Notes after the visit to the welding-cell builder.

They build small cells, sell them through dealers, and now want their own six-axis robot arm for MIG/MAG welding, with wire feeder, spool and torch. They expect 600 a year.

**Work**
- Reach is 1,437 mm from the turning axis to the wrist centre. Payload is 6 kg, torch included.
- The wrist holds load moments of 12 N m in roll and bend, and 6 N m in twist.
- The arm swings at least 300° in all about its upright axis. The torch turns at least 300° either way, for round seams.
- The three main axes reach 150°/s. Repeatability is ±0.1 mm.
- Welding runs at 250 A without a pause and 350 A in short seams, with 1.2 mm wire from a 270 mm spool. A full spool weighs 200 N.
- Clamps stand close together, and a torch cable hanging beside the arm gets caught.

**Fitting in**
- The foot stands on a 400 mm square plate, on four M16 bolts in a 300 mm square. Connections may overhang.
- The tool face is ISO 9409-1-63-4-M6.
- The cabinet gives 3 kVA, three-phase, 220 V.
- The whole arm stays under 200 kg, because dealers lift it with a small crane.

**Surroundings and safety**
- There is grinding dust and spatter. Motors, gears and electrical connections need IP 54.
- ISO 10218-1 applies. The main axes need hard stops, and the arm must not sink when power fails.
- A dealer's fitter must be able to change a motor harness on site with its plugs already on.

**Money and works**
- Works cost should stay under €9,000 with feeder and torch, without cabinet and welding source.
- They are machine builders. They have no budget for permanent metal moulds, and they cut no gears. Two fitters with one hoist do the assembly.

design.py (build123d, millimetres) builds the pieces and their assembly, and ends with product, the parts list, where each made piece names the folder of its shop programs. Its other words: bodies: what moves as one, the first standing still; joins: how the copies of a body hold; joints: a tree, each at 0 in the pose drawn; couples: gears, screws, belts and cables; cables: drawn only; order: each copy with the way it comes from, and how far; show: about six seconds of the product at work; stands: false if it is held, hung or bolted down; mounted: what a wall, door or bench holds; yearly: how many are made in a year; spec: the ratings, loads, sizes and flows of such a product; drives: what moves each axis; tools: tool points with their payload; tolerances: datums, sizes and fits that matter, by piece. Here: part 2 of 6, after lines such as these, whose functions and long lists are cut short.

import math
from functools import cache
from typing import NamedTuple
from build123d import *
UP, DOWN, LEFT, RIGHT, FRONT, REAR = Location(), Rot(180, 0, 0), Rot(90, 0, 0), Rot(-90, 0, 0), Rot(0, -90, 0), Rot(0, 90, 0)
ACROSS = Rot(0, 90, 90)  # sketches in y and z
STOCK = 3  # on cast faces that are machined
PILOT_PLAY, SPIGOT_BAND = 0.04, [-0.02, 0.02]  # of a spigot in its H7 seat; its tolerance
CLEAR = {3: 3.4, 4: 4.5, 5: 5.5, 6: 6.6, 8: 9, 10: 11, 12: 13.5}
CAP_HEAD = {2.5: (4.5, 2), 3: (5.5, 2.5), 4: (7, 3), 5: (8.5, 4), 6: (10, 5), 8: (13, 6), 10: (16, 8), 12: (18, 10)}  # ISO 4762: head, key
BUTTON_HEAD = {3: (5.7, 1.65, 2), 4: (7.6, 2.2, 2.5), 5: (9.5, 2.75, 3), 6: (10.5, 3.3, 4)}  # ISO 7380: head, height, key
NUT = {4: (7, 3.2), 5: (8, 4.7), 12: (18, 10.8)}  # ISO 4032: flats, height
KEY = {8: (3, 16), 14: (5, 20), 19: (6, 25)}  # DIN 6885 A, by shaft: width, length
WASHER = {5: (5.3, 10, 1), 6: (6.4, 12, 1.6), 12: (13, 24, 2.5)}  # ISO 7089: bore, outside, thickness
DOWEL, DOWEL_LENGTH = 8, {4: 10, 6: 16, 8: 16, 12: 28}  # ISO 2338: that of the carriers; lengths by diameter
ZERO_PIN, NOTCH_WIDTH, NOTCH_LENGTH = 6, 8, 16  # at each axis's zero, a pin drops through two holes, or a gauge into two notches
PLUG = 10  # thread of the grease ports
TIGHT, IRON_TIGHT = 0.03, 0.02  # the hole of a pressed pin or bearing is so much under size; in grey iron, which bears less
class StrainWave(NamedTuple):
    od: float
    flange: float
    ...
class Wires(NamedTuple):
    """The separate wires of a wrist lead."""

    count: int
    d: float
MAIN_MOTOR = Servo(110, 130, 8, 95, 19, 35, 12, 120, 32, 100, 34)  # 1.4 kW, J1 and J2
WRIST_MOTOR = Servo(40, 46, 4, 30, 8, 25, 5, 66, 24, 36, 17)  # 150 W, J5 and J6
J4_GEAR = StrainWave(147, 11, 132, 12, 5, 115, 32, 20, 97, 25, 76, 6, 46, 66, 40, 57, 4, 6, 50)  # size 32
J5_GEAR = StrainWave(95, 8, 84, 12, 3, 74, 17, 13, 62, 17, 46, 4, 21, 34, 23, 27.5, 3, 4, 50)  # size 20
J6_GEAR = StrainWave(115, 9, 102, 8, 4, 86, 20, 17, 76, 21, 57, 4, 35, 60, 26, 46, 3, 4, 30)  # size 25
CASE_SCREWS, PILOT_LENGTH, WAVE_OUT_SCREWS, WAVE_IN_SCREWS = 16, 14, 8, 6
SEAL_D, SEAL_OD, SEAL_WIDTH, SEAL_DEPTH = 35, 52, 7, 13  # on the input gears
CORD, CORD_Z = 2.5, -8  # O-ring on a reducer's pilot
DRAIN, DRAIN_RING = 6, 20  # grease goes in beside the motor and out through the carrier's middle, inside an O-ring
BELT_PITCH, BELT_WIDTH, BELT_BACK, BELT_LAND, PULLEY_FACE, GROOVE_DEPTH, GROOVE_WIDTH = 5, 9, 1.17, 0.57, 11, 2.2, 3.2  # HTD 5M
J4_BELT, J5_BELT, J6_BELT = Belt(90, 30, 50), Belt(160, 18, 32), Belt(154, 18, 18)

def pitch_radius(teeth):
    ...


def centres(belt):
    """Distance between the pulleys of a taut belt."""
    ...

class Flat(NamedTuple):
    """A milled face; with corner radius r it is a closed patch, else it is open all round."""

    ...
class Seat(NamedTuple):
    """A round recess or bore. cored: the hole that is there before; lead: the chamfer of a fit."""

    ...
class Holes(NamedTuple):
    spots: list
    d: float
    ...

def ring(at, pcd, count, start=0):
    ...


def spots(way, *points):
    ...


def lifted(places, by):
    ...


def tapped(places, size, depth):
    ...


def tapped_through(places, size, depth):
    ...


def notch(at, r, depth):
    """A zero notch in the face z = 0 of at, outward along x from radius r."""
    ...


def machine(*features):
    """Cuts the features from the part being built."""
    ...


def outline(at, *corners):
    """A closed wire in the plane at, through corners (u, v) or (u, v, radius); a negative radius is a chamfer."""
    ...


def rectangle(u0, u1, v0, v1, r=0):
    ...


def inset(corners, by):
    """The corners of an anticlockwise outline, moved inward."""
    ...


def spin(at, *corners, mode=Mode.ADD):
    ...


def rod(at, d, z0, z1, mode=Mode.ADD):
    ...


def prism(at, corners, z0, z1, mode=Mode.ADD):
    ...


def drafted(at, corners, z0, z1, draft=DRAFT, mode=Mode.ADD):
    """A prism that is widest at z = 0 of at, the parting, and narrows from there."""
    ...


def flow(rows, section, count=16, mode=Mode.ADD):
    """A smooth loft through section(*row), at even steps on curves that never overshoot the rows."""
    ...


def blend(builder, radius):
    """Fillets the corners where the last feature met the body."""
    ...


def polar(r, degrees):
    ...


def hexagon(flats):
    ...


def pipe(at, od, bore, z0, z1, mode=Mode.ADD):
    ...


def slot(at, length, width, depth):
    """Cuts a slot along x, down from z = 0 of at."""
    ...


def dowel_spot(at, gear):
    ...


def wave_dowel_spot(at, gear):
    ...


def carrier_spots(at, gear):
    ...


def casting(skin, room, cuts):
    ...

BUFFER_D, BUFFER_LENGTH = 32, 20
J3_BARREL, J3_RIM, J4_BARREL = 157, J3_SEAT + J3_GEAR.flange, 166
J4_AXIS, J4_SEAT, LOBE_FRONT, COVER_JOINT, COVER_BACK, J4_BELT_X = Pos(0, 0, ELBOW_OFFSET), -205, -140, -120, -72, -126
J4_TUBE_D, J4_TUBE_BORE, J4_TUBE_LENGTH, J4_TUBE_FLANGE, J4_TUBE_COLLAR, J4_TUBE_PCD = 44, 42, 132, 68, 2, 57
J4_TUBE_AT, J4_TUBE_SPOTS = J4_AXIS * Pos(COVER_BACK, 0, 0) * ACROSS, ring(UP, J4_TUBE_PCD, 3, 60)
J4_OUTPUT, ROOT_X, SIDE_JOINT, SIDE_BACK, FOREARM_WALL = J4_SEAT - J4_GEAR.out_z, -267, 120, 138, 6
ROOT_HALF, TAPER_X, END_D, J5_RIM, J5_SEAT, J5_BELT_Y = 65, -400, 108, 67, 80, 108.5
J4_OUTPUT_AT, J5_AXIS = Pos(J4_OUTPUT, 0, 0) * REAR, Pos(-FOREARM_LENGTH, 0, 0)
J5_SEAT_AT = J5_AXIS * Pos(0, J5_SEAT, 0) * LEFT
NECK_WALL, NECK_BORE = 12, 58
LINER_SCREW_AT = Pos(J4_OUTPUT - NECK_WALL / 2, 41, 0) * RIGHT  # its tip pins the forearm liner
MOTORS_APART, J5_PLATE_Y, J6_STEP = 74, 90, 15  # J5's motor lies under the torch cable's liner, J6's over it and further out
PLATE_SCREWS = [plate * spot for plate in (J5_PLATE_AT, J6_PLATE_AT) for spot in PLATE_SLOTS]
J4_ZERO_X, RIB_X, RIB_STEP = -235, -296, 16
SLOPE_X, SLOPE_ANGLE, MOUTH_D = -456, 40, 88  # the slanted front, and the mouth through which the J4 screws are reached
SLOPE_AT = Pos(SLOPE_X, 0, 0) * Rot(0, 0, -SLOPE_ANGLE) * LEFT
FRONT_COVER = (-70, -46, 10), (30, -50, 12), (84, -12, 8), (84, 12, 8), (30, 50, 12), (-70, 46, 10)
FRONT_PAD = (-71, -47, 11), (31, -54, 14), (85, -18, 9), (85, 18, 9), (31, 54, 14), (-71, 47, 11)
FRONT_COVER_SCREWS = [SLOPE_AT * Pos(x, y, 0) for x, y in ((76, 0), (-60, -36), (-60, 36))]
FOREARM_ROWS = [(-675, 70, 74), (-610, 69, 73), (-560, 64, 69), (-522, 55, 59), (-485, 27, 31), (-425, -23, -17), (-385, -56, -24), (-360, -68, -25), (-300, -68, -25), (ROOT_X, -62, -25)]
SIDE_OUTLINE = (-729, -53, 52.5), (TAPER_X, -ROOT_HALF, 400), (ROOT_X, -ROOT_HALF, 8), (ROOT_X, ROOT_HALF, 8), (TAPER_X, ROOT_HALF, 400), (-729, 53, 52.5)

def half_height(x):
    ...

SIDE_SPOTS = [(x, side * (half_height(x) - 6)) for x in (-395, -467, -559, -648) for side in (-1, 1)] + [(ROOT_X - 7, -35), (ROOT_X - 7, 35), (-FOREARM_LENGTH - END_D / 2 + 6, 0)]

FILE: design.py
FOREARM_SCREWS = ring(J4_OUTPUT_AT * Pos(0, 0, -NECK_WALL) * DOWN, J4_GEAR.out_pcd, WAVE_OUT_SCREWS, 22.5)
BACK_FACE = Seat(J4_OUTPUT_AT * Pos(0, 0, -NECK_WALL) * DOWN, 92, 0, over=5)  # under the J4 screws' heads, cut through the neck's bore
FOREARM_CUTS = [
    Flat(Pos((ROOT_X - 729) / 2, SIDE_JOINT, 0) * RIGHT, 480, 2 * ROOT_HALF + 12),
    *[Flat(screw * Pos(0, -4, 0), 24, 36, r=8, over=5) for screw in PLATE_SCREWS],
    tapped(PLATE_SCREWS, 5, 10),
    Holes([LINER_SCREW_AT], 5, 17, "tapped through", sink=10, over=17),
    tapped(spots(RIGHT, *[(x, SIDE_JOINT, z) for x, z in SIDE_SPOTS]), 4, 9),
    Seat(J5_AXIS * Pos(0, J5_RIM, 0) * LEFT, END_D + 6, 0, cored=J5_GEAR.body - 12, over=7),
    Seat(J5_AXIS * Pos(0, J5_RIM, 0) * LEFT, J5_GEAR.od + 2, J5_SEAT - J5_RIM, cored=J5_GEAR.body - 12),
    Seat(J5_SEAT_AT, J5_GEAR.body, J5_GEAR.depth + 2, cored=J5_GEAR.body - 12, lead=0.5),
    tapped(ring(J5_SEAT_AT, J5_GEAR.pcd, J5_GEAR.count, 15), J5_GEAR.screw, 9),
    notch(J5_AXIS * Pos(0, J5_RIM, 0) * LEFT * Rot(0, 0, 90), 46, 4),
    Holes([Pos(J4_ZERO_X, -54, 0) * LEFT], ZERO_PIN, 6, "reamed", over=4),
    Seat(J4_OUTPUT_AT * Pos(0, 0, 3), 124, 0, cored=NECK_BORE - 10, over=7),
    Seat(J4_OUTPUT_AT * Pos(0, 0, 3), J4_GEAR.out_d, 3, cored=NECK_BORE - 10, lead=0.5),
    Seat(J4_OUTPUT_AT, NECK_BORE, NECK_WALL + 4, cored=NECK_BORE - 10),
    Holes([screw * Pos(0, 0, -NECK_WALL) * DOWN for screw in FOREARM_SCREWS], CLEAR[6], NECK_WALL + 4),
    Holes(ring(J4_OUTPUT_AT, J4_GEAR.out_pcd, 1), J4_GEAR.dowel - TIGHT, NECK_WALL + 3, "reamed"),
    Flat(SLOPE_AT * Pos(8, 0, 0), 172, 120, r=10),
    tapped_through(FRONT_COVER_SCREWS, 4, 14),
]


def forearm_section(wall=0):
    def section(x, ridge, flat):
        half, side = half_height(x), SIDE_JOINT + STOCK if not wall else SIDE_JOINT - 4
        corners = (ridge, 0, 14), (flat, -half, 10), (side, -half, 2), (side + 2, 0), (side, half, 2), (flat, half, 10)
        return outline(Pos(x, 0, 0) * ACROSS, *inset(corners, wall))

    return section


@cache
def forearm_skin():
    """As cast, with its stock; the mould parts at z = 0."""
    with BuildPart() as forearm:
        flow(FOREARM_ROWS, forearm_section(), 24)
        prism(LEFT, ((-800, -100), (ROOT_X - 3.5, -100), (ROOT_X - 0.5, 0), (ROOT_X - 3.5, 100), (-800, 100)), -200, 200, Mode.INTERSECT)
        spin(J4_OUTPUT_AT, (0, 9), (110, 6), (114, -14, 10), (138, -26, 4), (138, -44, 3), (110, -52), (0, -52))
        spin(J5_AXIS * RIGHT, (0, J5_RIM - 6), (END_D, J5_RIM - 2), (END_D + 3, SIDE_JOINT + 2), (0, SIDE_JOINT + 6.5))
        drafted(J5_AXIS * Pos(0, J5_RIM, 46), rectangle(-12, 12, 1, 27, 4), 0, 15, 3)  # lug of the J5 zero mark
        for side in (UP, DOWN):  # label pads
            drafted(side * Pos(-324, 0, ROOT_HALF - 2), rectangle(-23, 23, *sorted((25 * (1 if side is UP else -1), 92 * (1 if side is UP else -1))), 5), 0, 6.5, 20)
            blend(forearm, 4)
        x, ridge, flat = FOREARM_ROWS[-2]
        lean = math.degrees(math.atan((flat - ridge) / ROOT_HALF))
        for side in (-1, 1):  # three ribs on each facet of the left side
            for k in range(3):
                drafted(Pos(RIB_X - k * RIB_STEP, (ridge + flat) / 2, side * ROOT_HALF / 2) * Rot(90 - side * lean, 0, 0) * Pos(0, 0, -1.4), rectangle(-7, 7, -23.5, 23.5, 6.5), 0, 3.2, 59)
        with BuildPart():  # the front cover's pad
            prism(SLOPE_AT, FRONT_PAD, -11, 10)
            prism(SLOPE_AT * Rot(0, 90, 0), ((-2, -60), (20, -60), (20, 60), (-2, 60), (-5, 0)), -100, 100, Mode.INTERSECT)
    return forearm.part


@cache
def forearm_room():
    """The hollow with its side opening, the mouth and both bores, with the core's prints."""
    with BuildPart() as room:
        prism(LEFT, inset(SIDE_OUTLINE, 12), -SIDE_JOINT - 40, -J5_SEAT - J5_GEAR.depth - 1)
        prism(LEFT, rectangle(-374, -302, 6.5 - ROOT_HALF, ROOT_HALF - 6.5, 9), -SIDE_JOINT - 40, -J5_SEAT - J5_GEAR.depth - 1)  # wider for the motors
        prism(ACROSS, ((0, -80), (SIDE_JOINT + 30, -80), (SIDE_JOINT + 34, 0), (SIDE_JOINT + 30, 80), (0, 80)), -800, 0, Mode.INTERSECT)
        flow([(-618, 69, 73), *FOREARM_ROWS[2:-1], (ROOT_X - 9, -64, -25)], forearm_section(FOREARM_WALL), 20)
        for screw in PLATE_SCREWS:
            prism(screw, rectangle(-8, 8, -9, 40, 4), -18, STOCK, Mode.SUBTRACT)
        prism(SLOPE_AT, inset(FRONT_COVER, -1), -10, 10, Mode.SUBTRACT)
        spin(J4_OUTPUT_AT, (0, 42), (NECK_BORE - 12, 40), (NECK_BORE - 8, -NECK_WALL - 2), (92, -NECK_WALL - 2), (96, -NECK_WALL - 1), (100, -NECK_WALL - 1), (102, -56), (MOUTH_D, -75), (MOUTH_D, -282), (MOUTH_D - 16, -300), (0, -303))
        spin(J5_AXIS * RIGHT, (0, 28), (J5_GEAR.body - 12, 30), (J5_GEAR.body - 8, SIDE_JOINT), (0, SIDE_JOINT))
    return room.part


def make_forearm():
    return casting(forearm_skin(), forearm_room(), [*FOREARM_CUTS, BACK_FACE])


# ---------------------------------------------------------------- forearm side cover
SIDE_GRIP, SIDE_SCALLOP, SIDE_WALL = 6, 14.3, 4
SIDE_PARTING, SIDE_HEIGHT = Pos(0, SIDE_JOINT - STOCK, 0) * RIGHT, SIDE_BACK - SIDE_JOINT + STOCK
SIDE_COVER_SCREWS = spots(RIGHT, *[(x, SIDE_JOINT + SIDE_GRIP, z) for x, z in SIDE_SPOTS])
SIDE_COVER_CUTS = [
    Flat(Pos((ROOT_X - 729) / 2, SIDE_JOINT, 0) * LEFT, 480, 2 * ROOT_HALF + 12),
    Holes(SIDE_COVER_SCREWS, CLEAR[4], SIDE_GRIP, sink=SIDE_SCALLOP, over=SIDE_BACK - SIDE_JOINT - SIDE_GRIP + 1),
]


@cache
def side_cover_skin():
    """As cast, with its stock; the mould parts at the joint face."""
    with BuildPart() as cover:
        drafted(SIDE_PARTING, SIDE_OUTLINE, 0, SIDE_HEIGHT, 5)
        fillet(cover.faces().sort_by(Axis.Y)[-1].edges(), 5)
    return cover.part


@cache
def side_cover_room():
    """The hollow, with the core's print."""
    with BuildPart() as room:
        drafted(SIDE_PARTING, inset(SIDE_OUTLINE, SIDE_WALL + 1), -20, SIDE_HEIGHT - SIDE_WALL, 5)
        fillet(room.faces().sort_by(Axis.Y)[-1].edges(), 2)
        for x, z in SIDE_SPOTS:
            spin(SIDE_PARTING * Pos(x, z, 0), (0, -20), (23, -20), (20, 0), (23, SIDE_HEIGHT), (0, SIDE_HEIGHT), mode=Mode.SUBTRACT)
    return room.part


def make_side_cover():
    return casting(side_cover_skin(), side_cover_room(), SIDE_COVER_CUTS)


# ================================================================ wrist body
J5_OUTPUT, J6_SEAT, RING_TOP, RING_D, EAR_R, EAR_INSIDE, EAR_SEAT = J5_SEAT - J5_GEAR.out_z, -54, -30, 124, 47, 55.5, 59
J6_SEAT_AT, J5_OUTPUT_AT = Pos(J6_SEAT, 0, 0) * FRONT, Pos(0, J5_OUTPUT, 0) * RIGHT
CUP_AT, CUP_D, CUP_PCD = Pos(RING_TOP, 0, 0) * REAR, 108, 96
QUILL_D, QUILL_FLANGE, QUILL_START = 20, 53.5, 56.5
WRIST_SCREWS = ring(Pos(0, QUILL_START, 0) * LEFT, J5_GEAR.out_pcd, WAVE_OUT_SCREWS, 22.5)
WRIST_CUTS = [
    Flat(J6_SEAT_AT, RING_D + 8, RING_D + 26),
    Seat(J6_SEAT_AT, J6_GEAR.body, RING_TOP - J6_SEAT + STOCK + 1, cored=J6_GEAR.body - 12, lead=0.5),
    tapped(ring(J6_SEAT_AT, J6_GEAR.pcd, J6_GEAR.count, 22.5), J6_GEAR.screw, 10),
    Seat(CUP_AT, CUP_D + 1, 0, cored=J6_GEAR.body - 2, over=5),
    Seat(CUP_AT, J6_GEAR.body, 1, cored=J6_GEAR.body - 2, lead=0.5),
    tapped(ring(CUP_AT, CUP_PCD, 4, 45), 4, 14),
    Flat(J5_OUTPUT_AT * Pos(-4, 0, 3), 116, 116),
    Seat(J5_OUTPUT_AT * Pos(0, 0, 3), J5_GEAR.out_d, 3, lead=0.5),
    Holes([J5_OUTPUT_AT], QUILL_D, 8.5, "reamed"),
    Holes(wave_dowel_spot(J5_OUTPUT_AT, J5_GEAR), J5_GEAR.dowel - TIGHT, 8.5, "reamed"),
    notch(J5_OUTPUT_AT * Pos(0, 0, 3) * Rot(0, 0, -90), 42, 4),
    Holes(ring(J5_OUTPUT_AT, J5_GEAR.out_pcd, WAVE_OUT_SCREWS, 22.5), CLEAR[4], 8.5),
    Seat(Pos(0, EAR_SEAT, 0) * LEFT, QUILL_FLANGE + 0.7, 0, cored=QUILL_D, over=5),
]


@cache
def wrist_skin():
    """As cast, with its stock; the mould parts under the ring."""
    parting, height, back = Pos(J6_SEAT - STOCK, 0, 0) * REAR, RING_TOP - J6_SEAT + STOCK + 2, J5_OUTPUT + 3 + STOCK + 2
    with BuildPart() as wrist:
        low, shoulder = J6_SEAT - STOCK, polar(EAR_R, 88)
        with BuildSketch(Plane.XZ):
            with BuildLine():
                Polyline((shoulder[0], shoulder[1]), (low, EAR_R + 2), (low, -EAR_R - 2), (shoulder[0], -shoulder[1]))
                ThreePointArc((shoulder[0], -shoulder[1]), (EAR_R, 0), shoulder)
            make_face()
        extrude(amount=-100)
        prism(UP, ((low, EAR_INSIDE - 0.7), (EAR_R + 1, EAR_INSIDE + 1.4), (EAR_R + 1, back - 2.5), (low, back)), -60, 60, Mode.INTERSECT)
        drafted(parting, ((-RING_D / 2 - 1, -RING_D / 2, RING_D / 2 - 1), (RING_D / 2 + 1, -RING_D / 2, RING_D / 2 - 1), (RING_D / 2 + 1, 14, 60), (EAR_R, back - 3), (-EAR_R, back - 3), (-RING_D / 2 - 1, 14, 60)), 0, height, 2)
        drafted(parting, rectangle(-11, 11, -RING_D / 2 - 4, 10 - RING_D / 2, 3), 0, 18, 2)  # lug on the ring
        spin(parting, (0, 0), (J6_GEAR.body - 10, 0), (J6_GEAR.body - 7, height), (0, height), mode=Mode.SUBTRACT)
    return wrist.part


def make_wrist_body():
    return casting(wrist_skin(), None, WRIST_CUTS)


# ================================================================ standard parts
def shank(size, length):
    return (0, -length), (size, -length, -0.12 * size), (size, 0)


@cache
def make_cap_screw(size, length):
    head, key = CAP_HEAD[size]
    with BuildPart() as screw:
        spin(UP, *shank(size, length), (head, 0), (head, size, -0.09 * size), (0, size))
        prism(UP, hexagon(key), 0.45 * size, size, Mode.SUBTRACT)
    return screw.part


@cache
def make_button_screw(size, length):
    head, height, key = BUTTON_HEAD[size]
    with BuildPart() as screw:
        spin(UP, *shank(size, length), (head, 0), (head, 0.15 * height), (0.85 * head, 0.55 * height, height), (0.45 * head, height), (0, height))
        prism(UP, hexagon(key), 0.3 * height, height, Mode.SUBTRACT)
    return screw.part


@cache
def make_set_screw(size, length):
    with BuildPart() as screw:
        spin(UP, *shank(size, length), (0, 0))
        prism(UP, hexagon(size / 2), -0.4 * length, 0, Mode.SUBTRACT)
    return screw.part


@cache
def make_pin(d, length):
    with BuildPart() as pin:
        spin(UP, (0, 0), (d, 0, -d / 10), (d, length, -d / 10), (0, length))
    return pin.part


def make_dowel(d):
    return make_pin(d, DOWEL_LENGTH[d])


@cache
def make_stud(size, length):
    with BuildPart() as stud:
        spin(UP, (0, 0), (size, 0), (size, length, -0.12 * size), (0, length))
    return stud.part


@cache
def make_nut(size):
    flats, height = NUT[size]
    with BuildPart() as nut:
        prism(UP, hexagon(flats), 0, height)
        spin(UP, (size, 0), (flats, 0), (1.2 * flats, 0.08 * flats), (1.2 * flats, height - 0.08 * flats), (flats, height), (size, height), mode=Mode.INTERSECT)
    return nut.part


CLINCH_HOLE, CLINCH_BODY = {3: 4.2, 4: 5.4, 5: 6.4}, {4: 7.9, 5: 8.7}  # self-clinching nuts and standoffs


@cache
def make_clinch_nut(size):
    hole, body = CLINCH_HOLE[size], CLINCH_BODY[size]
    with BuildPart() as nut:
        spin(UP, (size, -0.9), (hole, -0.9), (hole, 0), (body, 0), (body, 2), (size, 2))
    return nut.part


@cache
def make_clinch_standoff(size, length):
    with BuildPart() as standoff:
        pipe(UP, CLINCH_HOLE[size], size, 0, length)
    return standoff.part


@cache
def make_standoff(size, length, stud):
    with BuildPart() as standoff:
        prism(UP, hexagon(NUT[size][0]), 0, length)
        spin(UP, *shank(size, stud), (0, 0))
        rod(UP, size, length - 2 * size, length, Mode.SUBTRACT)
    return standoff.part


@cache
def make_key(shaft):
    width, length = KEY[shaft]
    with BuildPart() as key:
        prism(UP, rectangle(-length / 2, length / 2, -width / 2, width / 2, width / 2), 0, width)
    return key.part


@cache
def make_o_ring(bore):
    with BuildPart() as o_ring:
        Torus((bore + CORD) / 2, CORD / 2)
    return o_ring.part


@cache
def make_shaft_seal(d, od, w):
    """Its back lies on z = 0, and its lip points to the grease."""
    with BuildPart() as seal:
        spin(UP, (d + 3, 0), (od, 0, -0.6), (od, w, -0.6), (od - 4.6, w), (od - 4.6, 0.3 * w), (d + 4.2, 0.3 * w), (d + 4.2, w - 0.4), (d + 3.2, w - 0.4), (d, 0.7 * w), (d + 3, 0.3 * w))
    return seal.part


PLUG_THREAD = 8


@cache
def make_screw_plug():
    with BuildPart() as plug:
        spin(UP, *shank(PLUG, PLUG_THREAD), (14, 0), (14, 3, -0.5), (0, 3))
        prism(UP, hexagon(5), -2, 3, Mode.SUBTRACT)
    return plug.part


HOSE, FITTING = 8, 22  # of the J1 drain


def make_hose_fitting():
    with BuildPart() as fitting:
        spin(UP, *shank(PLUG, PLUG_THREAD), (14, 0), (14, FITTING, -1), (0, FITTING))
        prism(UP, hexagon(14), 1, 8)
        rod(UP, DRAIN, -PLUG_THREAD, FITTING, Mode.SUBTRACT)
    return fitting.part


def make_hose_cap():
    with BuildPart() as cap:
        spin(UP, (0, 0), (14, 0, -1), (14, FITTING, 3), (0, FITTING))
    return cap.part


@cache
def make_buffer(pin):
    with BuildPart() as buffer:
        pipe(UP, BUFFER_D, pin, 0, BUFFER_LENGTH)
    return buffer.part


@cache
def make_washer(size):
    bore, od, thickness = WASHER[size]
    with BuildPart() as washer:
        pipe(UP, od, bore, 0, thickness)
    return washer.part


BONDED_SEAL, TOOTHED = 1, 0.6  # thicknesses
CONICAL_WASHER = 8.4, 18, 2  # DIN 6796 for M8: bore, outside, thickness; it keeps the welding cable's lug pressed as the copper settles


def make_conical_washer():
    """As tightened: pressed flat."""
    bore, od, thickness = CONICAL_WASHER
    with BuildPart() as washer:
        pipe(UP, od, bore, 0, thickness)
    return washer.part


@cache
def make_toothed_washer():
    """M5, as tightened."""
    with BuildPart() as washer:
        pipe(UP, 10, 5.3, 0, TOOTHED)
        with PolarLocations(5, 11):
            Box(2.4, 0.8, 2 * TOOTHED, mode=Mode.SUBTRACT)
    return washer.part


@cache
def make_bonded_seal():
    """M6, as tightened: the steel ring with its lip."""
    with BuildPart() as seal:
        pipe(UP, 11, 6.7, 0, BONDED_SEAL)
    return seal.part


BUSH_D, BUSH_FLANGE, BUSH_SPIGOT = 16, 2, 4.5


@cache
def make_bush():
    """An insulating shoulder washer for M12, on the face z = 0."""
    with BuildPart() as bush:
        spin(UP, (12.2, -BUSH_SPIGOT), (BUSH_D, -BUSH_SPIGOT, -0.4), (BUSH_D, 0), (26, 0), (26, BUSH_FLANGE), (12.2, BUSH_FLANGE))
    return bush.part


class Lug(NamedTuple):
    hole: float
    width: float
    palm: float
    reach: float  # from the screw to the tube's mouth
    tube: float
    wire: float
    barrel: float


CURRENT_LUG, EARTH_LUG = Lug(8.4, 22, 3.6, 40, 15, 11.5, 20), Lug(5.3, 8.5, 1.7, 15.75, 4.8, 3.1, 7)  # 70 mm2 on M8, 4 mm2 on M5


def lug_mouth(lug):
    return Pos(lug.reach, 0, lug.tube / 2) * REAR


@cache
def make_lug(lug):
    half = lug.width / 2
    with BuildPart() as terminal:
        prism(UP, ((-half, -half, half - 0.2), (half, -half), (lug.reach - lug.barrel + 2, -0.4 * lug.tube), (lug.reach - lug.barrel + 2, 0.4 * lug.tube), (half, half), (-half, half, half - 0.2)), 0, lug.palm)
        rod(lug_mouth(lug), lug.tube - 0.1, -lug.barrel - 1, 0)
        rod(lug_mouth(lug), lug.wire, 2 - lug.barrel, 0, Mode.SUBTRACT)
        rod(UP, lug.hole, 0, lug.palm, Mode.SUBTRACT)
    return terminal.part


POWER_D, ENCODER_D, ARM_D = 20, 13, 18  # the motors' two harnesses through J1, and the one on to the elbow
WELDING_D, SLEEVED_D, SERVICE_D = 16, 18, 16  # 70 mm2, bare and in its wear sleeve; the sleeve round the gas hose and the control cable
TORCH_D, ONE_CLIP, TWIN_CLIP, CLIP_TAB, CLIP_WIDTH = 26, 18, 35, 1.6, 15
ARM_TIE, HOSE_TIE, LEAD_TIE = (SLEEVED_D, SERVICE_D), (14, 11), (7, 7)  # the two cables in each kind of tie


@cache
def make_cable_tie(tied):
    """Drawn tight round two cables that run along z."""
    apart = sum(tied) / 2
    with BuildPart() as tie:
        with BuildSketch():
            for grow, mode in ((1.4, Mode.ADD), (0.1, Mode.SUBTRACT)):
                (big, small), lean = (d / 2 + grow for d in tied), math.degrees(math.acos((tied[0] - tied[1]) / 2 / apart))
                (a, b), (c, d) = polar(big, lean), polar(small, lean)
                with BuildLine():
                    ThreePointArc((a, b), (-big, 0), (a, -b))
                    ThreePointArc((apart + c, -d), (apart + small, 0), (apart + c, d))
                    Line((a, b), (apart + c, d))
                    Line((a, -b), (apart + c, -d))
                make_face(mode=mode)
        extrude(amount=2.4, both=True)
        prism(UP, rectangle(-tied[0] / 2 - 6, -tied[0] / 2 - 0.5, -3.5, 3.5, 1), -3.8, 3.8)
    return tie.part


def clip_loop(bundle):
    return Pos(bundle / 2 + 9, 0, bundle / 2 + 2.3) * LEFT


@cache
def make_p_clip(bundle):
    """The screw hole is at the origin, and the bundle runs along y."""
    reach, half = clip_loop(bundle).position.X, CLIP_WIDTH / 2
    with BuildPart() as clip:
        prism(UP, ((-6, -half, 5), (reach, -half), (reach, half), (-6, half, 5)), 0, CLIP_TAB)
        pipe(clip_loop(bundle), bundle + 4.4, bundle + 0.4, -half, half)
        machine(Holes([Pos(0, 0, CLIP_TAB)], CLEAR[6], CLIP_TAB))
    return clip.part


@cache
def make_grommet(hole, panel):
    """The panel lies from z = 0 to its thickness."""
    with BuildPart() as grommet:
        spin(UP, (hole - 4, -1.5), (hole + 2, -1.5, -0.8), (hole + 2, 0), (hole, 0), (hole, panel), (hole + 5, panel), (hole + 5, panel + 2, 1.5), (hole - 4, panel + 2))
    return grommet.part


# ================================================================ servo motors: flange on z = 0, shaft toward -z, plugs toward +x
ROTOR_SHARE, AIR_GAP, MOTOR_PILOT, RUNNING = 0.55, 0.4, 2.5, 0.1


def motor_screws(at, motor):
    return ring(at * Pos(0, 0, motor.plate), motor.pcd, 4, 45)


def key_seat(motor):
    """Where the key lies in the shaft."""
    width, length = KEY[motor.shaft]
    return Pos(motor.shaft / 2 - 0.6 * width, 0, length / 2 + 2 - motor.reach) * REAR


def keyway(motor, z0, z1):
    """Cuts a hub's bore and keyway."""
    width = KEY[motor.shaft][0]
    rod(UP, motor.shaft, z0, z1, Mode.SUBTRACT)
    prism(UP, rectangle(0, motor.shaft / 2 + 0.4 * width + 0.2, -width / 2, width / 2), z0, z1, Mode.SUBTRACT)


def quartered(*corners):
    return [(c * u - s * v, s * u + c * v, r) for c, s in ((1, 0), (0, 1), (-1, 0), (0, -1)) for u, v, r in corners]


@cache
def make_stator(motor):
    half, relief, top = motor.side / 2, CAP_HEAD[motor.screw][0] / 2 + 1.5, motor.plate + motor.frame
    notch = motor.pcd / math.sqrt(8) - relief
    with BuildPart() as stator:
        prism(UP, rectangle(-half, half, -half, half, motor.side / 12), 0, motor.plate)
        prism(UP, quartered((half, notch, 1), (notch, notch, relief - 0.5), (notch, half, 1)), motor.plate, top)
        spin(UP, (0, -MOTOR_PILOT), (motor.pilot - PILOT_PLAY, -MOTOR_PILOT, -0.5), (motor.pilot - PILOT_PLAY, 0), (0, 0))
        rod(UP, motor.shaft + 2 * RUNNING, -MOTOR_PILOT, top, Mode.SUBTRACT)
        rod(UP, ROTOR_SHARE * motor.side + 2 * AIR_GAP, motor.plate + 4, top - 4, Mode.SUBTRACT)
        machine(Holes(motor_screws(UP, motor), CLEAR[motor.screw], motor.plate))
    return stator.part

@cache
def make_rotor(motor):
    top, (width, length) = motor.plate + motor.frame, KEY[motor.shaft]
    with BuildPart() as rotor:
        spin(UP, (0, -motor.reach), (motor.shaft, -motor.reach, -0.5), (motor.shaft, top + motor.brake + 6), (0, top + motor.brake + 6))
        rod(UP, ROTOR_SHARE * motor.side, motor.plate + 4 + RUNNING, top - 4 - RUNNING)
        slot(key_seat(motor) * Pos(0, 0, width), length, width, width)
        if motor.shaft == MAIN_MOTOR.shaft:
            machine(tapped([Pos(0, 0, -motor.reach) * DOWN], 6, 14))
    return rotor.part


@cache
def make_brake(motor):
    half, bottom = motor.side / 2, motor.plate + motor.frame
    corner = (motor.pcd / 2 - CAP_HEAD[motor.screw][0] / 2 - 1.5) * math.sqrt(2) - half
    with BuildPart() as brake:
        prism(UP, quartered((half, corner, 3), (corner, half, 3)), bottom, bottom + motor.brake)
        chamfer(brake.faces().filter_by(Plane.XY).edges(), motor.side / 80)
        rod(UP, motor.shaft + 2 * AIR_GAP, bottom, bottom + motor.brake, Mode.SUBTRACT)
    return brake.part


@cache
def make_encoder(motor):
    bottom = motor.plate + motor.frame + motor.brake
    with BuildPart() as encoder:
        spin(UP, (0, bottom + 7), (motor.shaft + 2, bottom + 7), (motor.shaft + 2, bottom), (motor.cap_d, bottom), (motor.cap_d - 1, bottom + motor.cap, motor.side / 25), (0, bottom + motor.cap))
        prism(Pos(0, 0, bottom + motor.cap / 2) * REAR, rectangle(-0.36 * motor.cap, 0.36 * motor.cap, -motor.side / 10, motor.side / 10, 1), motor.cap_d / 3, motor.cap_d / 2 + 1)
    return encoder.part


def power_outlet(motor):
    """Where the power and brake lead leaves its angled plug, along z."""
    d = motor.side / 5
    return Pos(motor.side / 2 + 0.9 * d, -1.5 * d, motor.plate + motor.frame) * LEFT


def encoder_outlet(motor):
    return Pos(motor.cap_d / 2 + 1 + motor.side / 6, 0, motor.plate + motor.frame + motor.brake + motor.cap / 2) * REAR


@cache
def make_power_plug(motor):
    d = motor.side / 5
    with BuildPart() as plug:
        spin(power_outlet(motor), (0, -2.1 * d), (d, -2.1 * d, d / 3), (d, -0.4 * d), (0.85 * d, -0.4 * d), (0.85 * d, 0), (0, 0))
        spin(Pos(motor.side / 2, 0, motor.plate + motor.frame) * REAR, (0, 0), (1.1 * d, 0), (1.1 * d, 0.2 * d), (0.8 * d, 0.2 * d), (0.8 * d, 0.8 * d), (0, 0.8 * d))
    return plug.part


@cache
def make_encoder_plug(motor):
    d = motor.side / 6
    with BuildPart() as plug:
        spin(encoder_outlet(motor), (0, -d), (0.8 * d, -d), (0.8 * d, -0.8 * d), (d, -0.8 * d), (d, -0.3 * d, -0.5), (0.7 * d, -0.3 * d), (0.7 * d, 0), (0, 0))
    return plug.part


# ================================================================ reducers: seat on z = 0, output toward +z
RACE, RACE_WIDTH, CARRIER_END, PINION_D, PINION_END, GLAND = 6, 14, -10, 18, -60, 2


def case_screws(at, gear):
    return ring(at * Pos(0, 0, gear.flange), gear.pcd, CASE_SCREWS, 180 / CASE_SCREWS)


def main_races(gear, play=0, mode=Mode.ADD):
    """The pair of angular-contact bearings between case and carrier."""
    for z in (CARRIER_END + 4, gear.rise - RACE_WIDTH - 6):
        pipe(UP, gear.out_d + 1 + RACE, gear.out_d - 2 * RACE - 2 * play, z - play, z + RACE_WIDTH + play, mode)


def dowel_slot(at, d):
    """Radial, so that the dowel sets only the angle."""
    slot(at, d + 1, d + PILOT_PLAY, DOWEL_LENGTH[d] / 2 + 1)


def carrier_holes(gear):
    return tapped(carrier_spots(Pos(0, 0, gear.out_z), gear), gear.out_screw, 2 * gear.out_screw + 1)


@cache
def make_case(gear):
    bore, groove, pilot = gear.out_d + 1, 0.66 * CORD, gear.pilot - PILOT_PLAY
    with BuildPart() as case:
        spin(UP, (bore, -PILOT_LENGTH), (pilot, -PILOT_LENGTH, -1), (pilot, 0), (gear.od, 0, -0.5), (gear.od, gear.flange, -0.5), (gear.pilot, gear.flange), (gear.pilot, gear.rise, -1), (bore, gear.rise))
        pipe(UP, gear.od, gear.pilot - 2 * GLAND, CORD_Z - groove, CORD_Z + groove, Mode.SUBTRACT)
        main_races(gear, mode=Mode.SUBTRACT)
        machine(Holes(case_screws(UP, gear), CLEAR[gear.screw], gear.flange))
    return case.part


@cache
def make_main_bearings(gear):
    with BuildPart() as bearings:
        main_races(gear)
    return bearings.part


@cache
def make_carrier(gear):
    with BuildPart() as carrier:
        spin(UP, (PINION_D + 1, CARRIER_END), (gear.out_d - PILOT_PLAY, CARRIER_END), (gear.out_d - PILOT_PLAY, gear.out_z, -1), (DRAIN, gear.out_z), (DRAIN, 12), (PINION_D + 1, 12))
        pipe(UP, DRAIN_RING + 2.64 * CORD, DRAIN_RING, gear.out_z - GLAND, gear.out_z, Mode.SUBTRACT)
        main_races(gear, RUNNING / 2, Mode.SUBTRACT)
        machine(carrier_holes(gear))
        dowel_slot(dowel_spot(Pos(0, 0, gear.out_z), gear)[0], DOWEL)
    return carrier.part


@cache
def make_input_gear():
    """As it sits on its motor."""
    with BuildPart() as gear:
        spin(UP, (CLEAR[6], PINION_END), (PINION_D, PINION_END, -1), (PINION_D, -40), (SEAL_D - 4, -40), (SEAL_D, -35), (SEAL_D, -4), (CLEAR[6], -4))
        keyway(MAIN_MOTOR, -MAIN_MOTOR.reach, 0)
    return gear.part


def wave_screws(at, gear):
    return ring(at, gear.pcd, gear.count, 180 / gear.count)


def output_holes(gear):
    return tapped(ring(Pos(0, 0, gear.out_z), gear.out_pcd, WAVE_OUT_SCREWS, 22.5), gear.out_screw, 2 * gear.out_screw + 3)


def input_holes(gear):
    return tapped(ring(Pos(0, 0, -gear.in_z) * DOWN, gear.in_pcd, WAVE_IN_SCREWS), gear.in_screw, 9)


def cross_race(gear, play=0, mode=Mode.ADD):
    pipe(UP, gear.body - 4, gear.out_d - 6 - 2 * play, 2 - play, gear.rise - 3 + play, mode)


@cache
def make_wave_housing(gear):
    floor, bore, shaft = 4 - gear.depth, gear.out_d + 1, gear.in_d + RUNNING
    with BuildPart() as housing:
        spin(UP, (shaft, -gear.depth), (gear.body - PILOT_PLAY, -gear.depth, -0.8), (gear.body - PILOT_PLAY, 0), (gear.od, 0, -0.5), (gear.od, gear.flange, -0.5), (gear.body, gear.flange), (gear.body, gear.rise, -0.5), (bore, gear.rise), (bore, floor), (shaft, floor))
        cross_race(gear, mode=Mode.SUBTRACT)
        machine(Holes(wave_screws(Pos(0, 0, gear.flange), gear), CLEAR[gear.screw], gear.flange))
    return housing.part


@cache
def make_wave_bearing(gear):
    with BuildPart() as bearing:
        cross_race(gear)
    return bearing.part


@cache
def make_wave_output(gear):
    """The output flange with the flexspline's cup."""
    mouth = 5 - gear.depth
    with BuildPart() as output:
        spin(UP, (gear.bore, 0), (gear.out_d - 2, 0), (gear.out_d - 2, mouth), (gear.out_d - PILOT_PLAY, mouth), (gear.out_d - PILOT_PLAY, gear.out_z, -0.5), (gear.bore, gear.out_z))
        cross_race(gear, RUNNING / 2, Mode.SUBTRACT)
        machine(output_holes(gear))
        dowel_slot(wave_dowel_spot(Pos(0, 0, gear.out_z), gear)[0], gear.dowel)
    return output.part


@cache
def make_wave_generator(gear):
    cam, disc = 4 - gear.depth + RUNNING, gear.out_d - 2 - 2 * AIR_GAP
    with BuildPart() as generator:
        spin(UP, (gear.bore, -gear.in_z), (gear.in_d - PILOT_PLAY, -gear.in_z, -0.5), (gear.in_d - PILOT_PLAY, cam), (disc, cam), (disc, cam + 8), (gear.in_d, cam + 8), (gear.in_d, -RUNNING), (gear.bore, -RUNNING))
        machine(input_holes(gear))
    return generator.part


# ================================================================ belt drives: the belt's middle on z = 0
BELT_TOOTH = (-1.5, 0), (-1.3, 1.1), (-0.6, 1.95), (0.6, 1.95), (1.3, 1.1), (1.5, 0)  # along the belt, below its land
PULLEY_FLANGE, PULLEY_HUB, SET_SCREW = 1.5, 7.5, 6


def pulley_d(teeth):
    return 2 * (pitch_radius(teeth) - BELT_LAND)


def belt_point(belt, s, h):
    """The point s along the belt from the far side of the large pulley, h outside the pitch line."""
    big, small, span, length = pitch_radius(belt.large), pitch_radius(belt.small), centres(belt), belt.teeth * BELT_PITCH
    s = (s + length / 2) % length - length / 2
    side, s, lean = math.copysign(1, s), abs(s), math.asin((big - small) / span)
    wrap, run = big * (math.pi / 2 + lean), span * math.cos(lean)
    along = min(max(s - wrap, 0), run) / run
    angle = math.pi - min(s, wrap) / big - max(s - wrap - run, 0) / small
    r = big + along * (small - big) + h
    return along * span + r * math.cos(angle), side * r * math.sin(angle)


@cache
def make_belt(belt):
    big, small, span = pitch_radius(belt.large), pitch_radius(belt.small), centres(belt)
    with BuildPart() as part:
        with BuildSketch():
            with BuildLine():
                lean = math.degrees(math.asin((big - small) / span))
                (x0, y0), (x1, y1) = polar(big + BELT_BACK, 90 - lean), polar(small + BELT_BACK, 90 - lean)
                ThreePointArc((x0, y0), (-big - BELT_BACK, 0), (x0, -y0))
                Line((x0, -y0), (span + x1, -y1))
                ThreePointArc((span + x1, -y1), (span + small + BELT_BACK, 0), (span + x1, y1))
                Line((span + x1, y1), (x0, y0))
            make_face()
            Polygon(*[belt_point(belt, k * BELT_PITCH + u, -BELT_LAND - v) for k in range(belt.teeth) for u, v in BELT_TOOTH][::-1], align=None, mode=Mode.SUBTRACT)
        extrude(amount=BELT_WIDTH / 2, both=True)
    return part.part


def grooves(teeth, z0):
    """Cuts a pulley's teeth, from z0 over the face."""
    with BuildSketch(Plane.XY.offset(z0)) as sketch:
        with PolarLocations(pulley_d(teeth) / 2, teeth):
            SlotOverall(2 * GROOVE_DEPTH, GROOVE_WIDTH)
    extrude(sketch.sketch, PULLEY_FACE, mode=Mode.SUBTRACT)


def set_screw_spot(motor):
    return Pos(0, motor.shaft / 2 + SET_SCREW, PULLEY_FACE / 2 + PULLEY_FLANGE + PULLEY_HUB / 2) * RIGHT


@cache
def make_motor_pulley(belt, motor):
    d, half, hub = pulley_d(belt.small), PULLEY_FACE / 2, motor.shaft + 2 * SET_SCREW
    end = half + PULLEY_FLANGE
    with BuildPart() as pulley:
        rod(UP, d, -half, half)
        grooves(belt.small, -half)
        rod(UP, d + 4.4, -end, -half)
        spin(UP, (0, half), (d + 4.4, half), (d + 4.4, end), (hub, end), (hub, end + PULLEY_HUB, -0.5), (0, end + PULLEY_HUB))
        keyway(motor, -end, end + PULLEY_HUB)
        machine(Holes([set_screw_spot(motor)], 4, SET_SCREW + 2))
    return pulley.part


# ================================================================ J6 drive: a shaft through J5, and a bevel pair; z = 0 is the wrist centre
MODULE, PINION_TEETH, CROWN_TEETH, TOOTH_FACE, PRESSURE_ANGLE, BACKLASH = 1.5, 24, 48, 8, 20, 0.06
CONE_LENGTH = MODULE * math.hypot(PINION_TEETH, CROWN_TEETH) / 2
SHAFT_D, SHAFT_LENGTH, SHAFT_FLAT = WRIST_MOTOR.shaft, 100, 3.5
BEARING_OD, BEARING_WIDTH, SPACER_D, SPACER = 16, 5, 10.3, 1.5  # 688
J6_BELT_Y, J6_PLATE_Y = J5_BELT_Y + J6_STEP, J5_PLATE_Y + J6_STEP
QUILL_END = J6_BELT_Y - PULLEY_FACE / 2 - PULLEY_FLANGE - PULLEY_HUB - SPACER
SLEEVE = QUILL_END - QUILL_START - 2 * BEARING_WIDTH  # between the inner rings
PINION_HUB, PINION_SEAL, TUBE_SEAL = 18, (12, 22, 7), (32, 42, 4)  # seals: bore, outside, width
# A shim behind each gear sets the mesh, 0.4 either way: the pinion's pack gives the contact pattern, and the crown's is ground to give the backlash
PINION_SHIM, CROWN_SHIM = 0.5, 1
PINION_SCREW, PINION_BACK, CROWN_BACK, CROWN_WEB = 5, QUILL_START - PINION_SHIM, -J6_SEAT - J6_GEAR.in_z - CROWN_SHIM, 3
PINION_SCREW_AT = Pos(SHAFT_FLAT + PINION_SCREW, 0, 40.4) * REAR
CROWN_SCREWS = ring(Pos(0, 0, CROWN_BACK - CROWN_WEB) * DOWN, J6_GEAR.in_pcd, WAVE_IN_SCREWS)


def cone_angle(teeth):
    return math.asin(teeth * MODULE / 2 / CONE_LENGTH)


def on_cone(teeth, along, over):
    """(diameter, z) of a point so far along a bevel gear's pitch cone, and so far over it."""
    sin, cos = math.sin(cone_angle(teeth)), math.cos(cone_angle(teeth))
    return 2 * (along * sin + over * cos), along * cos - over * sin


def tooth_rim(teeth):
    """A bevel gear's blank, from under the teeth's toe to under their heel."""
    toe = CONE_LENGTH - TOOTH_FACE
    return [on_cone(teeth, along, over) for along, over in ((toe, -4), (toe, MODULE * toe / CONE_LENGTH), (CONE_LENGTH, MODULE), (CONE_LENGTH, -4))]


def bevel_gaps(teeth, start):
    """Cuts the gaps: involute on the back cone, and tapering to the apex. The spiral teeth are drawn straight"""
    pitch = CONE_LENGTH * math.tan(cone_angle(teeth))
    roll = lambda r: math.acos(min(1, pitch * math.cos(math.radians(PRESSURE_ANGLE)) / r))
    half = lambda r: (math.pi * MODULE + BACKLASH) / 4 / pitch + math.tan(roll(r)) - roll(r) - math.tan(roll(pitch)) + roll(pitch)
    flank = [(r * math.cos(half(r)) - pitch, r * math.sin(half(r))) for r in (pitch + k * MODULE for k in (-1.25, -0.6, 0, 0.6, 1.3))]
    gap = [(u, -v) for u, v in flank] + flank[::-1]
    axis = Rot(0, math.degrees(cone_angle(teeth)), 0)
    ends = [outline(axis * Pos(0, 0, along), *[(u * along / CONE_LENGTH, v * along / CONE_LENGTH) for u, v in gap]) for along in (CONE_LENGTH - TOOTH_FACE - 1, CONE_LENGTH + 1)]
    cutter = Solid.make_loft(ends, ruled=True)
    add([Rot(0, 0, start + k * 360 / teeth) * cutter for k in range(teeth)], mode=Mode.SUBTRACT)


def make_bevel_pinion():
    rim, journal = tooth_rim(PINION_TEETH), PINION_SEAL[0]
    with BuildPart() as pinion:
        spin(UP, (SHAFT_D, rim[0][1]), *rim, (PINION_HUB, rim[-1][1]), (PINION_HUB, 44), (journal, 44), (journal, 54), (SPACER_D, PINION_BACK), (SHAFT_D, PINION_BACK, -0.3))
        bevel_gaps(PINION_TEETH, 180 / PINION_TEETH)
        machine(Holes([PINION_SCREW_AT], 4, PINION_SCREW + 1, over=1))
    return pinion.part


def make_crown_wheel():
    rim, web, register = tooth_rim(CROWN_TEETH), CROWN_BACK - CROWN_WEB, CROWN_BACK + CROWN_SHIM + 2
    with BuildPart() as crown:
        spin(UP, (J6_GEAR.bore, web), (rim[0][0], web), *rim, (rim[-1][0], register), (J6_GEAR.in_d, register, -0.4), (J6_GEAR.in_d, CROWN_BACK), (J6_GEAR.bore, CROWN_BACK))
        bevel_gaps(CROWN_TEETH, 0)
        machine(Holes(CROWN_SCREWS, CLEAR[3], CROWN_WEB))
    return crown.part


def make_crown_shim(stock=0):
    """stock: what is left on each face for grinding."""
    with BuildPart() as shim:
        pipe(UP, J6_GEAR.in_d - 1, J6_GEAR.bore + 1, -stock, CROWN_SHIM + stock)
        machine(Holes(ring(Pos(0, 0, CROWN_SHIM + stock), J6_GEAR.in_pcd, WAVE_IN_SCREWS), CLEAR[3], CROWN_SHIM + 2 * stock))
    return shim.part


def make_j6_shaft():
    """It ends like the motor's shaft, and lies like it."""
    (width, length), start, flat = KEY[SHAFT_D], -WRIST_MOTOR.reach, J6_PLATE_Y - PINION_SCREW_AT.position.Z
    with BuildPart() as shaft:
        spin(UP, (0, start), (SHAFT_D, start, -0.5), (SHAFT_D, start + SHAFT_LENGTH, -0.5), (0, start + SHAFT_LENGTH))
        slot(key_seat(WRIST_MOTOR) * Pos(0, 0, width), length, width, width)
        prism(UP, rectangle(SHAFT_FLAT, SHAFT_D, -SHAFT_D, SHAFT_D), flat - 4, flat + 4, Mode.SUBTRACT)
    return shaft.part


def make_shaft_spacer(length):
    with BuildPart() as spacer:
        pipe(UP, SPACER_D, SHAFT_D + RUNNING, 0, length)
    return spacer.part


@cache
def make_inner_ring():
    with BuildPart() as race:
        spin(UP, (SHAFT_D, 0, -0.3), (10.6, 0), (10.6, BEARING_WIDTH), (SHAFT_D, BEARING_WIDTH, -0.3))
    return race.part


@cache
def make_outer_ring():
    with BuildPart() as race:
        spin(UP, (11, 0), (BEARING_OD, 0, -0.3), (BEARING_OD, BEARING_WIDTH, -0.3), (11, BEARING_WIDTH))
    return race.part


# ================================================================ turned pieces: sections of (diameter, z)
def turned(section, cuts=()):
    with BuildPart() as part:
        spin(UP, *section)
        machine(*cuts)
    return part.part


SPIGOT = 3  # length of a register
J4_NOSE_SEAT, J4_NOSE_LENGTH, J4_NOSE_BORE = 19, 57, 142
J4_NOSE = (
    (J4_GEAR.od + 0.4, 0.3, -0.5), (J4_BARREL - 2, 0.3, -0.5), (J4_BARREL - 2, J4_NOSE_LENGTH, 5), (J4_NOSE_BORE, J4_NOSE_LENGTH, -0.5),
    (J4_NOSE_BORE, J4_NOSE_SEAT), (J4_GEAR.body + 0.2, J4_NOSE_SEAT), (J4_GEAR.body + 0.2, J4_GEAR.flange, -0.5), (J4_GEAR.od + 0.4, J4_GEAR.flange),
)
J4_NOSE_CUTS = [
    Holes(wave_screws(Pos(0, 0, J4_NOSE_SEAT), J4_GEAR), CLEAR[5], J4_NOSE_SEAT - J4_GEAR.flange),
    Holes([Pos(0, 1 - J4_BARREL / 2, J4_SEAT - J4_ZERO_X) * LEFT], ZERO_PIN, (J4_BARREL - J4_NOSE_BORE) / 2, "reamed"),
]


def make_j4_nose_ring():
    return turned(J4_NOSE, J4_NOSE_CUTS)


class Pulley(NamedTuple):
    """The hollow pulley on a wave generator, whose end is z = 0."""

    gear: StrainWave
    teeth: int
    start: float  # of the teeth
    seat: float  # of the screws' heads


J4_PULLEY = Pulley(J4_GEAR, J4_BELT.large, J4_BELT_X - PULLEY_FACE / 2 - J4_SEAT - J4_GEAR.in_z, 33)
J5_PULLEY = Pulley(J5_GEAR, J5_BELT.large, J5_BELT_Y - PULLEY_FACE / 2 - J5_SEAT - J5_GEAR.in_z, 5)


def pulley_section(pulley):
    gear, d, start, top = pulley.gear, pulley_d(pulley.teeth), pulley.start, pulley.start + PULLEY_FACE
    register, hub, rim = gear.in_d, gear.in_d + 6, round(d + 5)
    return (
        (gear.bore, 0), (register, 0), (register, -SPIGOT, -0.4), (hub, -SPIGOT), (hub, start - PULLEY_FLANGE), (rim, start - PULLEY_FLANGE), (rim, start), (d, start),
        (d, top), (gear.in_d + 0.5, top, -0.4), (gear.in_d + 0.5, pulley.seat), (gear.bore, pulley.seat),
    )


def pulley_holes(pulley):
    return Holes(ring(Pos(0, 0, pulley.seat), pulley.gear.in_pcd, WAVE_IN_SCREWS), CLEAR[pulley.gear.in_screw], pulley.seat)


def hollow_pulley(pulley):
    with BuildPart() as part:
        spin(UP, *pulley_section(pulley))
        grooves(pulley.teeth, pulley.start)
        machine(pulley_holes(pulley))
    return part.part


def make_j4_pulley():
    return hollow_pulley(J4_PULLEY)


def make_j5_pulley():
    return hollow_pulley(J5_PULLEY)


J4_TUBE = (  # keeps the J5 and J6 leads off the spinning wave generator
    (J4_TUBE_BORE, -J4_TUBE_LENGTH, 0.5), (J4_TUBE_D - 0.1, -J4_TUBE_LENGTH, -0.2), (J4_TUBE_D - 0.1, 0), (J4_TUBE_FLANGE, 0), (J4_TUBE_FLANGE, J4_TUBE_COLLAR, -0.2), (J4_TUBE_BORE, J4_TUBE_COLLAR, 1.2),
)
J4_TUBE_CUTS = [Holes(lifted(J4_TUBE_SPOTS, J4_TUBE_COLLAR), CLEAR[4], J4_TUBE_COLLAR)]
J6_TUBE_D, J6_TUBE_BORE, J6_TUBE_COLLAR, J6_TUBE_RING, J6_TUBE_LENGTH, COLLAR = TUBE_SEAL[0], 29, 49, 42, 60, 2
J6_TUBE_TIP, J6_TUBE_CONE = J6_TUBE_D - 1.6, 2.5  # the cone that opens the seal's lip as the cap goes on
J6_TUBE = (  # it turns in the cap's seal; the tool flange centres its collar, and an O-ring presses that on the flexspline
    (J6_TUBE_BORE, -J6_TUBE_LENGTH, 0.6), (J6_TUBE_TIP, -J6_TUBE_LENGTH), (J6_TUBE_D, J6_TUBE_CONE - J6_TUBE_LENGTH, 2),
    (J6_TUBE_D, 0), (J6_TUBE_COLLAR - PILOT_PLAY, 0), (J6_TUBE_COLLAR - PILOT_PLAY, COLLAR, -0.3),
    (J6_TUBE_RING, COLLAR), (J6_TUBE_RING, COLLAR + GLAND - 0.5, -0.3), (J6_TUBE_BORE, COLLAR + GLAND - 0.5, 1.2),
)
QUILL_SHANK, QUILL_BORE = QUILL_D - PILOT_PLAY, 14
QUILL = (  # carries the J6 shaft through the J5 reducer; it slips into the wrist body, and its flange spreads the load of the wrist screws' heads
    (BEARING_OD, QUILL_START, -0.3), (QUILL_FLANGE, QUILL_START, -0.2), (QUILL_FLANGE, EAR_SEAT), (QUILL_SHANK, EAR_SEAT),
    (QUILL_SHANK, QUILL_END, -0.4), (BEARING_OD, QUILL_END, -0.3), (BEARING_OD, QUILL_END - BEARING_WIDTH), (QUILL_BORE, QUILL_END - BEARING_WIDTH),
    (QUILL_BORE, QUILL_START + BEARING_WIDTH), (BEARING_OD, QUILL_START + BEARING_WIDTH),
)
QUILL_CUTS = [Holes(ring(Pos(0, 0, QUILL_START) * DOWN, J5_GEAR.out_pcd, WAVE_OUT_SCREWS, 22.5) + wave_dowel_spot(Pos(0, 0, QUILL_START) * DOWN, J5_GEAR), CLEAR[4], EAR_SEAT - QUILL_START)]


def make_j4_guide_tube():
    return turned(J4_TUBE, J4_TUBE_CUTS)


def make_j6_quill():
    return turned(QUILL, QUILL_CUTS)


def make_j6_guide_tube():
    return turned(J6_TUBE)


# ---------------------------------------------------------------- torch cable's liner
# From the elbow's back to beyond the wrist motors, the torch cable slides in an insulating bore of its own: flange and tube stay with the elbow, and the forearm liner turns on the tube's end.
# The J5 and J6 leads lie between that tube and the J4 guide tube, slide in the forearm liner's slots, and are tied down only at the liner's two far ends. With the tube drawn out, their plugs pass.
LINER_BORE, LINER_D, LINER_SOCKET, LINER_SEAT, LINER_LENGTH = 28, 29.9, 30, 32, 190  # the leads are tied on the seat
LINER_FLANGE_GRIP, LINER_NOSE, LINER_HUB, LINER_SHOULDER, LINER_REACH, LINER_TIE_BACK = 4, 20, NECK_WALL - 0.6, 3, 130, 7
ELBOW_TIE_Z, FOREARM_TIE_Z = LINER_NOSE - LINER_TIE_BACK, LINER_REACH - LINER_TIE_BACK
LINER_FLANGE_AT, FOREARM_LINER_AT = J4_TUBE_AT * Pos(0, 0, J4_TUBE_COLLAR), Pos(J4_OUTPUT - NECK_WALL, 0, 0) * ACROSS * DOWN
WRIST_LEAD_D, WRIST_LEADS, LEAD_SLOT_ANGLE = 5, {"J5 encoder": -38, "J5 power": -22, "J6 power": 22, "J6 encoder": 38}, 30  # degrees round J4, from the right side up
# These leads are made up of separate robot wrist wires, unbroken from plug to plug: copper alloy strands of 0.05 mm in ETFE, rated for +/-720 degrees of torsion a metre.
# Only their two still ends have a sleeve, of adhesive-lined shrink tube. Where J4 twists them, each lead's wires lie loose and greased in a slack PTFE braid against chafing; the braid is not drawn
WRIST_WIRES = {
    "power": Wires(6, 1.3),  # single cores of 0.25 mm2, 600 V: three phases, earth, two for the brake
    "encoder": Wires(3, 2),  # pairs of 0.08 mm2, each in its own spiral screen and skin: 5 V, data, backup
}
LEAD_SLEEVE_IN, LEAD_SLEEVE_LAP = 4, 7  # the sleeves reach so far into the guide tube, and behind the forearm's tie
LINER_FLANGE = (
    (LINER_SOCKET, 0, -0.3), (J4_TUBE_FLANGE, 0, -0.2), (J4_TUBE_FLANGE, LINER_FLANGE_GRIP, -0.8), (LINER_SEAT, LINER_FLANGE_GRIP), (LINER_SEAT, LINER_NOSE, -0.3), (LINER_SOCKET, LINER_NOSE),
)
FOREARM_LINER = (
    (LINER_SOCKET + 0.4, -LINER_HUB, -0.8), (NECK_BORE - 0.3, -LINER_HUB, -0.8), (NECK_BORE - 0.3, 0), (NECK_BORE + 4, 0), (NECK_BORE + 4, LINER_SHOULDER, -0.4), (LINER_SEAT, LINER_SHOULDER),
    (LINER_SEAT, LINER_REACH, -0.3), (LINER_BORE, LINER_REACH, 1.4), (LINER_BORE, 0, -0.8), (LINER_SOCKET + 0.4, 0),
)


def lead_slots(r, z0, z1):
    """Two slots through a flange from z0 to z1, from radius r out to its rim; each takes one motor's leads."""
    return [Flat(Rot(0, 0, side * LEAD_SLOT_ANGLE) * Pos(r + 12, 0, z1 + 0.5) * DOWN, 24, 12, r=3.5, over=z1 - z0 + 0.5) for side in (-1, 1)]


LINER_FLANGE_CUTS = [*lead_slots(LINER_SEAT / 2 + 0.1, 0, LINER_FLANGE_GRIP), Holes([spot * DOWN for spot in J4_TUBE_SPOTS], CLEAR[4], LINER_FLANGE_GRIP)]
FOREARM_LINER_SLOTS = lead_slots(LINER_SEAT / 2 + 0.8, -LINER_HUB, LINER_SHOULDER)
FOREARM_LINER_HOLE = Holes([Pos(NECK_BORE / 2, 0, -NECK_WALL / 2) * REAR], CLEAR[5], (NECK_BORE - LINER_BORE) / 2)


def make_liner_flange():
    return turned(LINER_FLANGE, LINER_FLANGE_CUTS)


def make_liner_tube():
    """Glued into the flange, flush with its nose."""
    end = LINER_NOSE - LINER_LENGTH
    return turned(((LINER_BORE, end, 0.6), (LINER_D, end, -0.3), (LINER_D, LINER_NOSE), (LINER_BORE, LINER_NOSE, 0.9)))


def make_forearm_liner():
    return turned(FOREARM_LINER, [*FOREARM_LINER_SLOTS, FOREARM_LINER_HOLE])


@cache
def make_liner_tie():
    """Drawn tight round the liner's seat and the four leads on it."""
    seat, lead, last = LINER_SEAT / 2, WRIST_LEAD_D / 2, max(WRIST_LEADS.values())
    leaving = last + math.degrees(math.acos((seat - lead) / (seat + lead)))
    with BuildPart() as tie:
        with BuildSketch():
            for grow, mode in ((1.3, Mode.ADD), (0, Mode.SUBTRACT)):
                with BuildLine():
                    CenterArc((0, 0), seat + 2 * lead + grow, 0, last)
                    corner = CenterArc(polar(seat + lead, last), lead + grow, last, leaving - last)
                    back = CenterArc((0, 0), seat + grow, leaving, 180 - leaving)
                    Line(corner @ 1, back @ 0)
                    mirror(about=Plane.XZ)
                make_face(mode=mode)
        extrude(amount=2.4, both=True)
        prism(UP, rectangle(-6, 1, seat + 0.5, seat + 6, 1), -3.8, 3.8)
    return tie.part


# ---------------------------------------------------------------- wrist
TOOL_D, TOOL_PCD, TOOL_RECESS, TOOL_FACE, TOOL_PIN = 80, 63, 40, 10, 6  # ISO 9409-1-63-4-M6
J6_NOSE_D, J6_NOSE_LENGTH, J6_NOSE_SEAT = 119, 23, 16
J6_NOSE = (
    (J6_GEAR.od + 0.3, 0.3), (J6_NOSE_D, 0.3, -1), (J6_NOSE_D, J6_NOSE_LENGTH, 3), (TOOL_D + 2, J6_NOSE_LENGTH, -0.5), (TOOL_D + 2, J6_GEAR.rise + 0.5),
    (J6_GEAR.body + 0.2, J6_GEAR.rise + 0.5), (J6_GEAR.body + 0.2, J6_GEAR.flange, -0.5), (J6_GEAR.od + 0.3, J6_GEAR.flange),
)
J6_NOSE_CUTS = [
    Holes(wave_screws(Pos(0, 0, J6_NOSE_SEAT), J6_GEAR), CLEAR[4], J6_NOSE_SEAT - J6_GEAR.flange, sink=8, over=J6_NOSE_LENGTH - J6_NOSE_SEAT),
    notch(Pos(0, 0, J6_NOSE_LENGTH) * Rot(0, 0, 90), 34, 2.5),
]
FLANGE_AT = J6_SEAT_AT * Pos(0, 0, J6_GEAR.out_z)
TOOL_FLANGE = (
    (J6_GEAR.out_d, -SPIGOT, -0.4), (TOOL_D, -SPIGOT, -0.3), (TOOL_D, TOOL_FACE, -0.5), (TOOL_RECESS, TOOL_FACE, -0.5), (TOOL_RECESS, COLLAR + GLAND),
    (J6_TUBE_COLLAR, COLLAR + GLAND), (J6_TUBE_COLLAR, 0, -0.3), (J6_GEAR.out_d, 0),
)
FLANGE_SEAT = 5.5
TOOL_FLANGE_CUTS = [
    Holes(ring(Pos(0, 0, FLANGE_SEAT), J6_GEAR.out_pcd, WAVE_OUT_SCREWS, 22.5), CLEAR[4], FLANGE_SEAT, sink=8, over=TOOL_FACE - FLANGE_SEAT),
    tapped_through(ring(Pos(0, 0, TOOL_FACE), TOOL_PCD, 4, 45), 6, TOOL_FACE),
    Holes(ring(Pos(0, 0, TOOL_FACE), TOOL_PCD, 1), TOOL_PIN, TOOL_FACE + 1, "reamed"),
    Holes(wave_dowel_spot(Pos(0, 0, TOOL_FACE), J6_GEAR), J6_GEAR.dowel - TIGHT, TOOL_FACE + 1, "reamed"),
    notch(Pos(0, 0, TOOL_FACE) * Rot(0, 0, 90), 36, 7),
]
# Cup and cap close the grease room of the bevel pair and the J6 reducer; their joints take liquid gasket
CUP_LENGTH, CAP_SEAT, CAP_TOP, CUP_BORE, CUP_LIP, CUP_FLAT = 56, 60, 64, 86, 80, 52  # the flat clears the wrist screws
PINION_SEAL_AT, PINION_SEAL_DEPTH = Pos(0, CUP_FLAT, -RING_TOP) * RIGHT, PINION_SEAL[2]
CUP = (
    (CUP_LIP, -SPIGOT), (J6_GEAR.body - PILOT_PLAY, -SPIGOT, -0.5), (J6_GEAR.body - PILOT_PLAY, 0), (CUP_D, 0, -0.5), (CUP_D, CUP_LENGTH, -0.5), (CUP_BORE, CUP_LENGTH, -0.5),
    (CUP_BORE, SPIGOT), (CUP_LIP, SPIGOT),
)
CUP_CUTS = [
    Holes(ring(Pos(0, 0, CUP_LENGTH), CUP_PCD, 4, 45), CLEAR[4], CUP_LENGTH),
    Flat(Pos(0, CUP_FLAT, CUP_LENGTH / 2) * RIGHT, 36, CUP_LENGTH + 4, over=3),
    Seat(PINION_SEAL_AT, PINION_SEAL[1], PINION_SEAL_DEPTH, lead=0.5),
    Holes([PINION_SEAL_AT * Pos(0, 0, -PINION_SEAL_DEPTH)], PINION_HUB + 1, 5),
]
CAP_FOOT, CAP_NECK, CAP_THROAT, CAP_MOUTH, CAP_FLARE = 10, 47, J6_TUBE_D + 1, 72, 50  # the cap's trumpet lets the torch cable bend with J5
CAP_SPIGOT, CAP_SPIGOT_D, TUBE_SEAL_Z = CUP_LENGTH - 2.5, CUP_BORE - 0.1, CAP_FOOT + TUBE_SEAL[2]
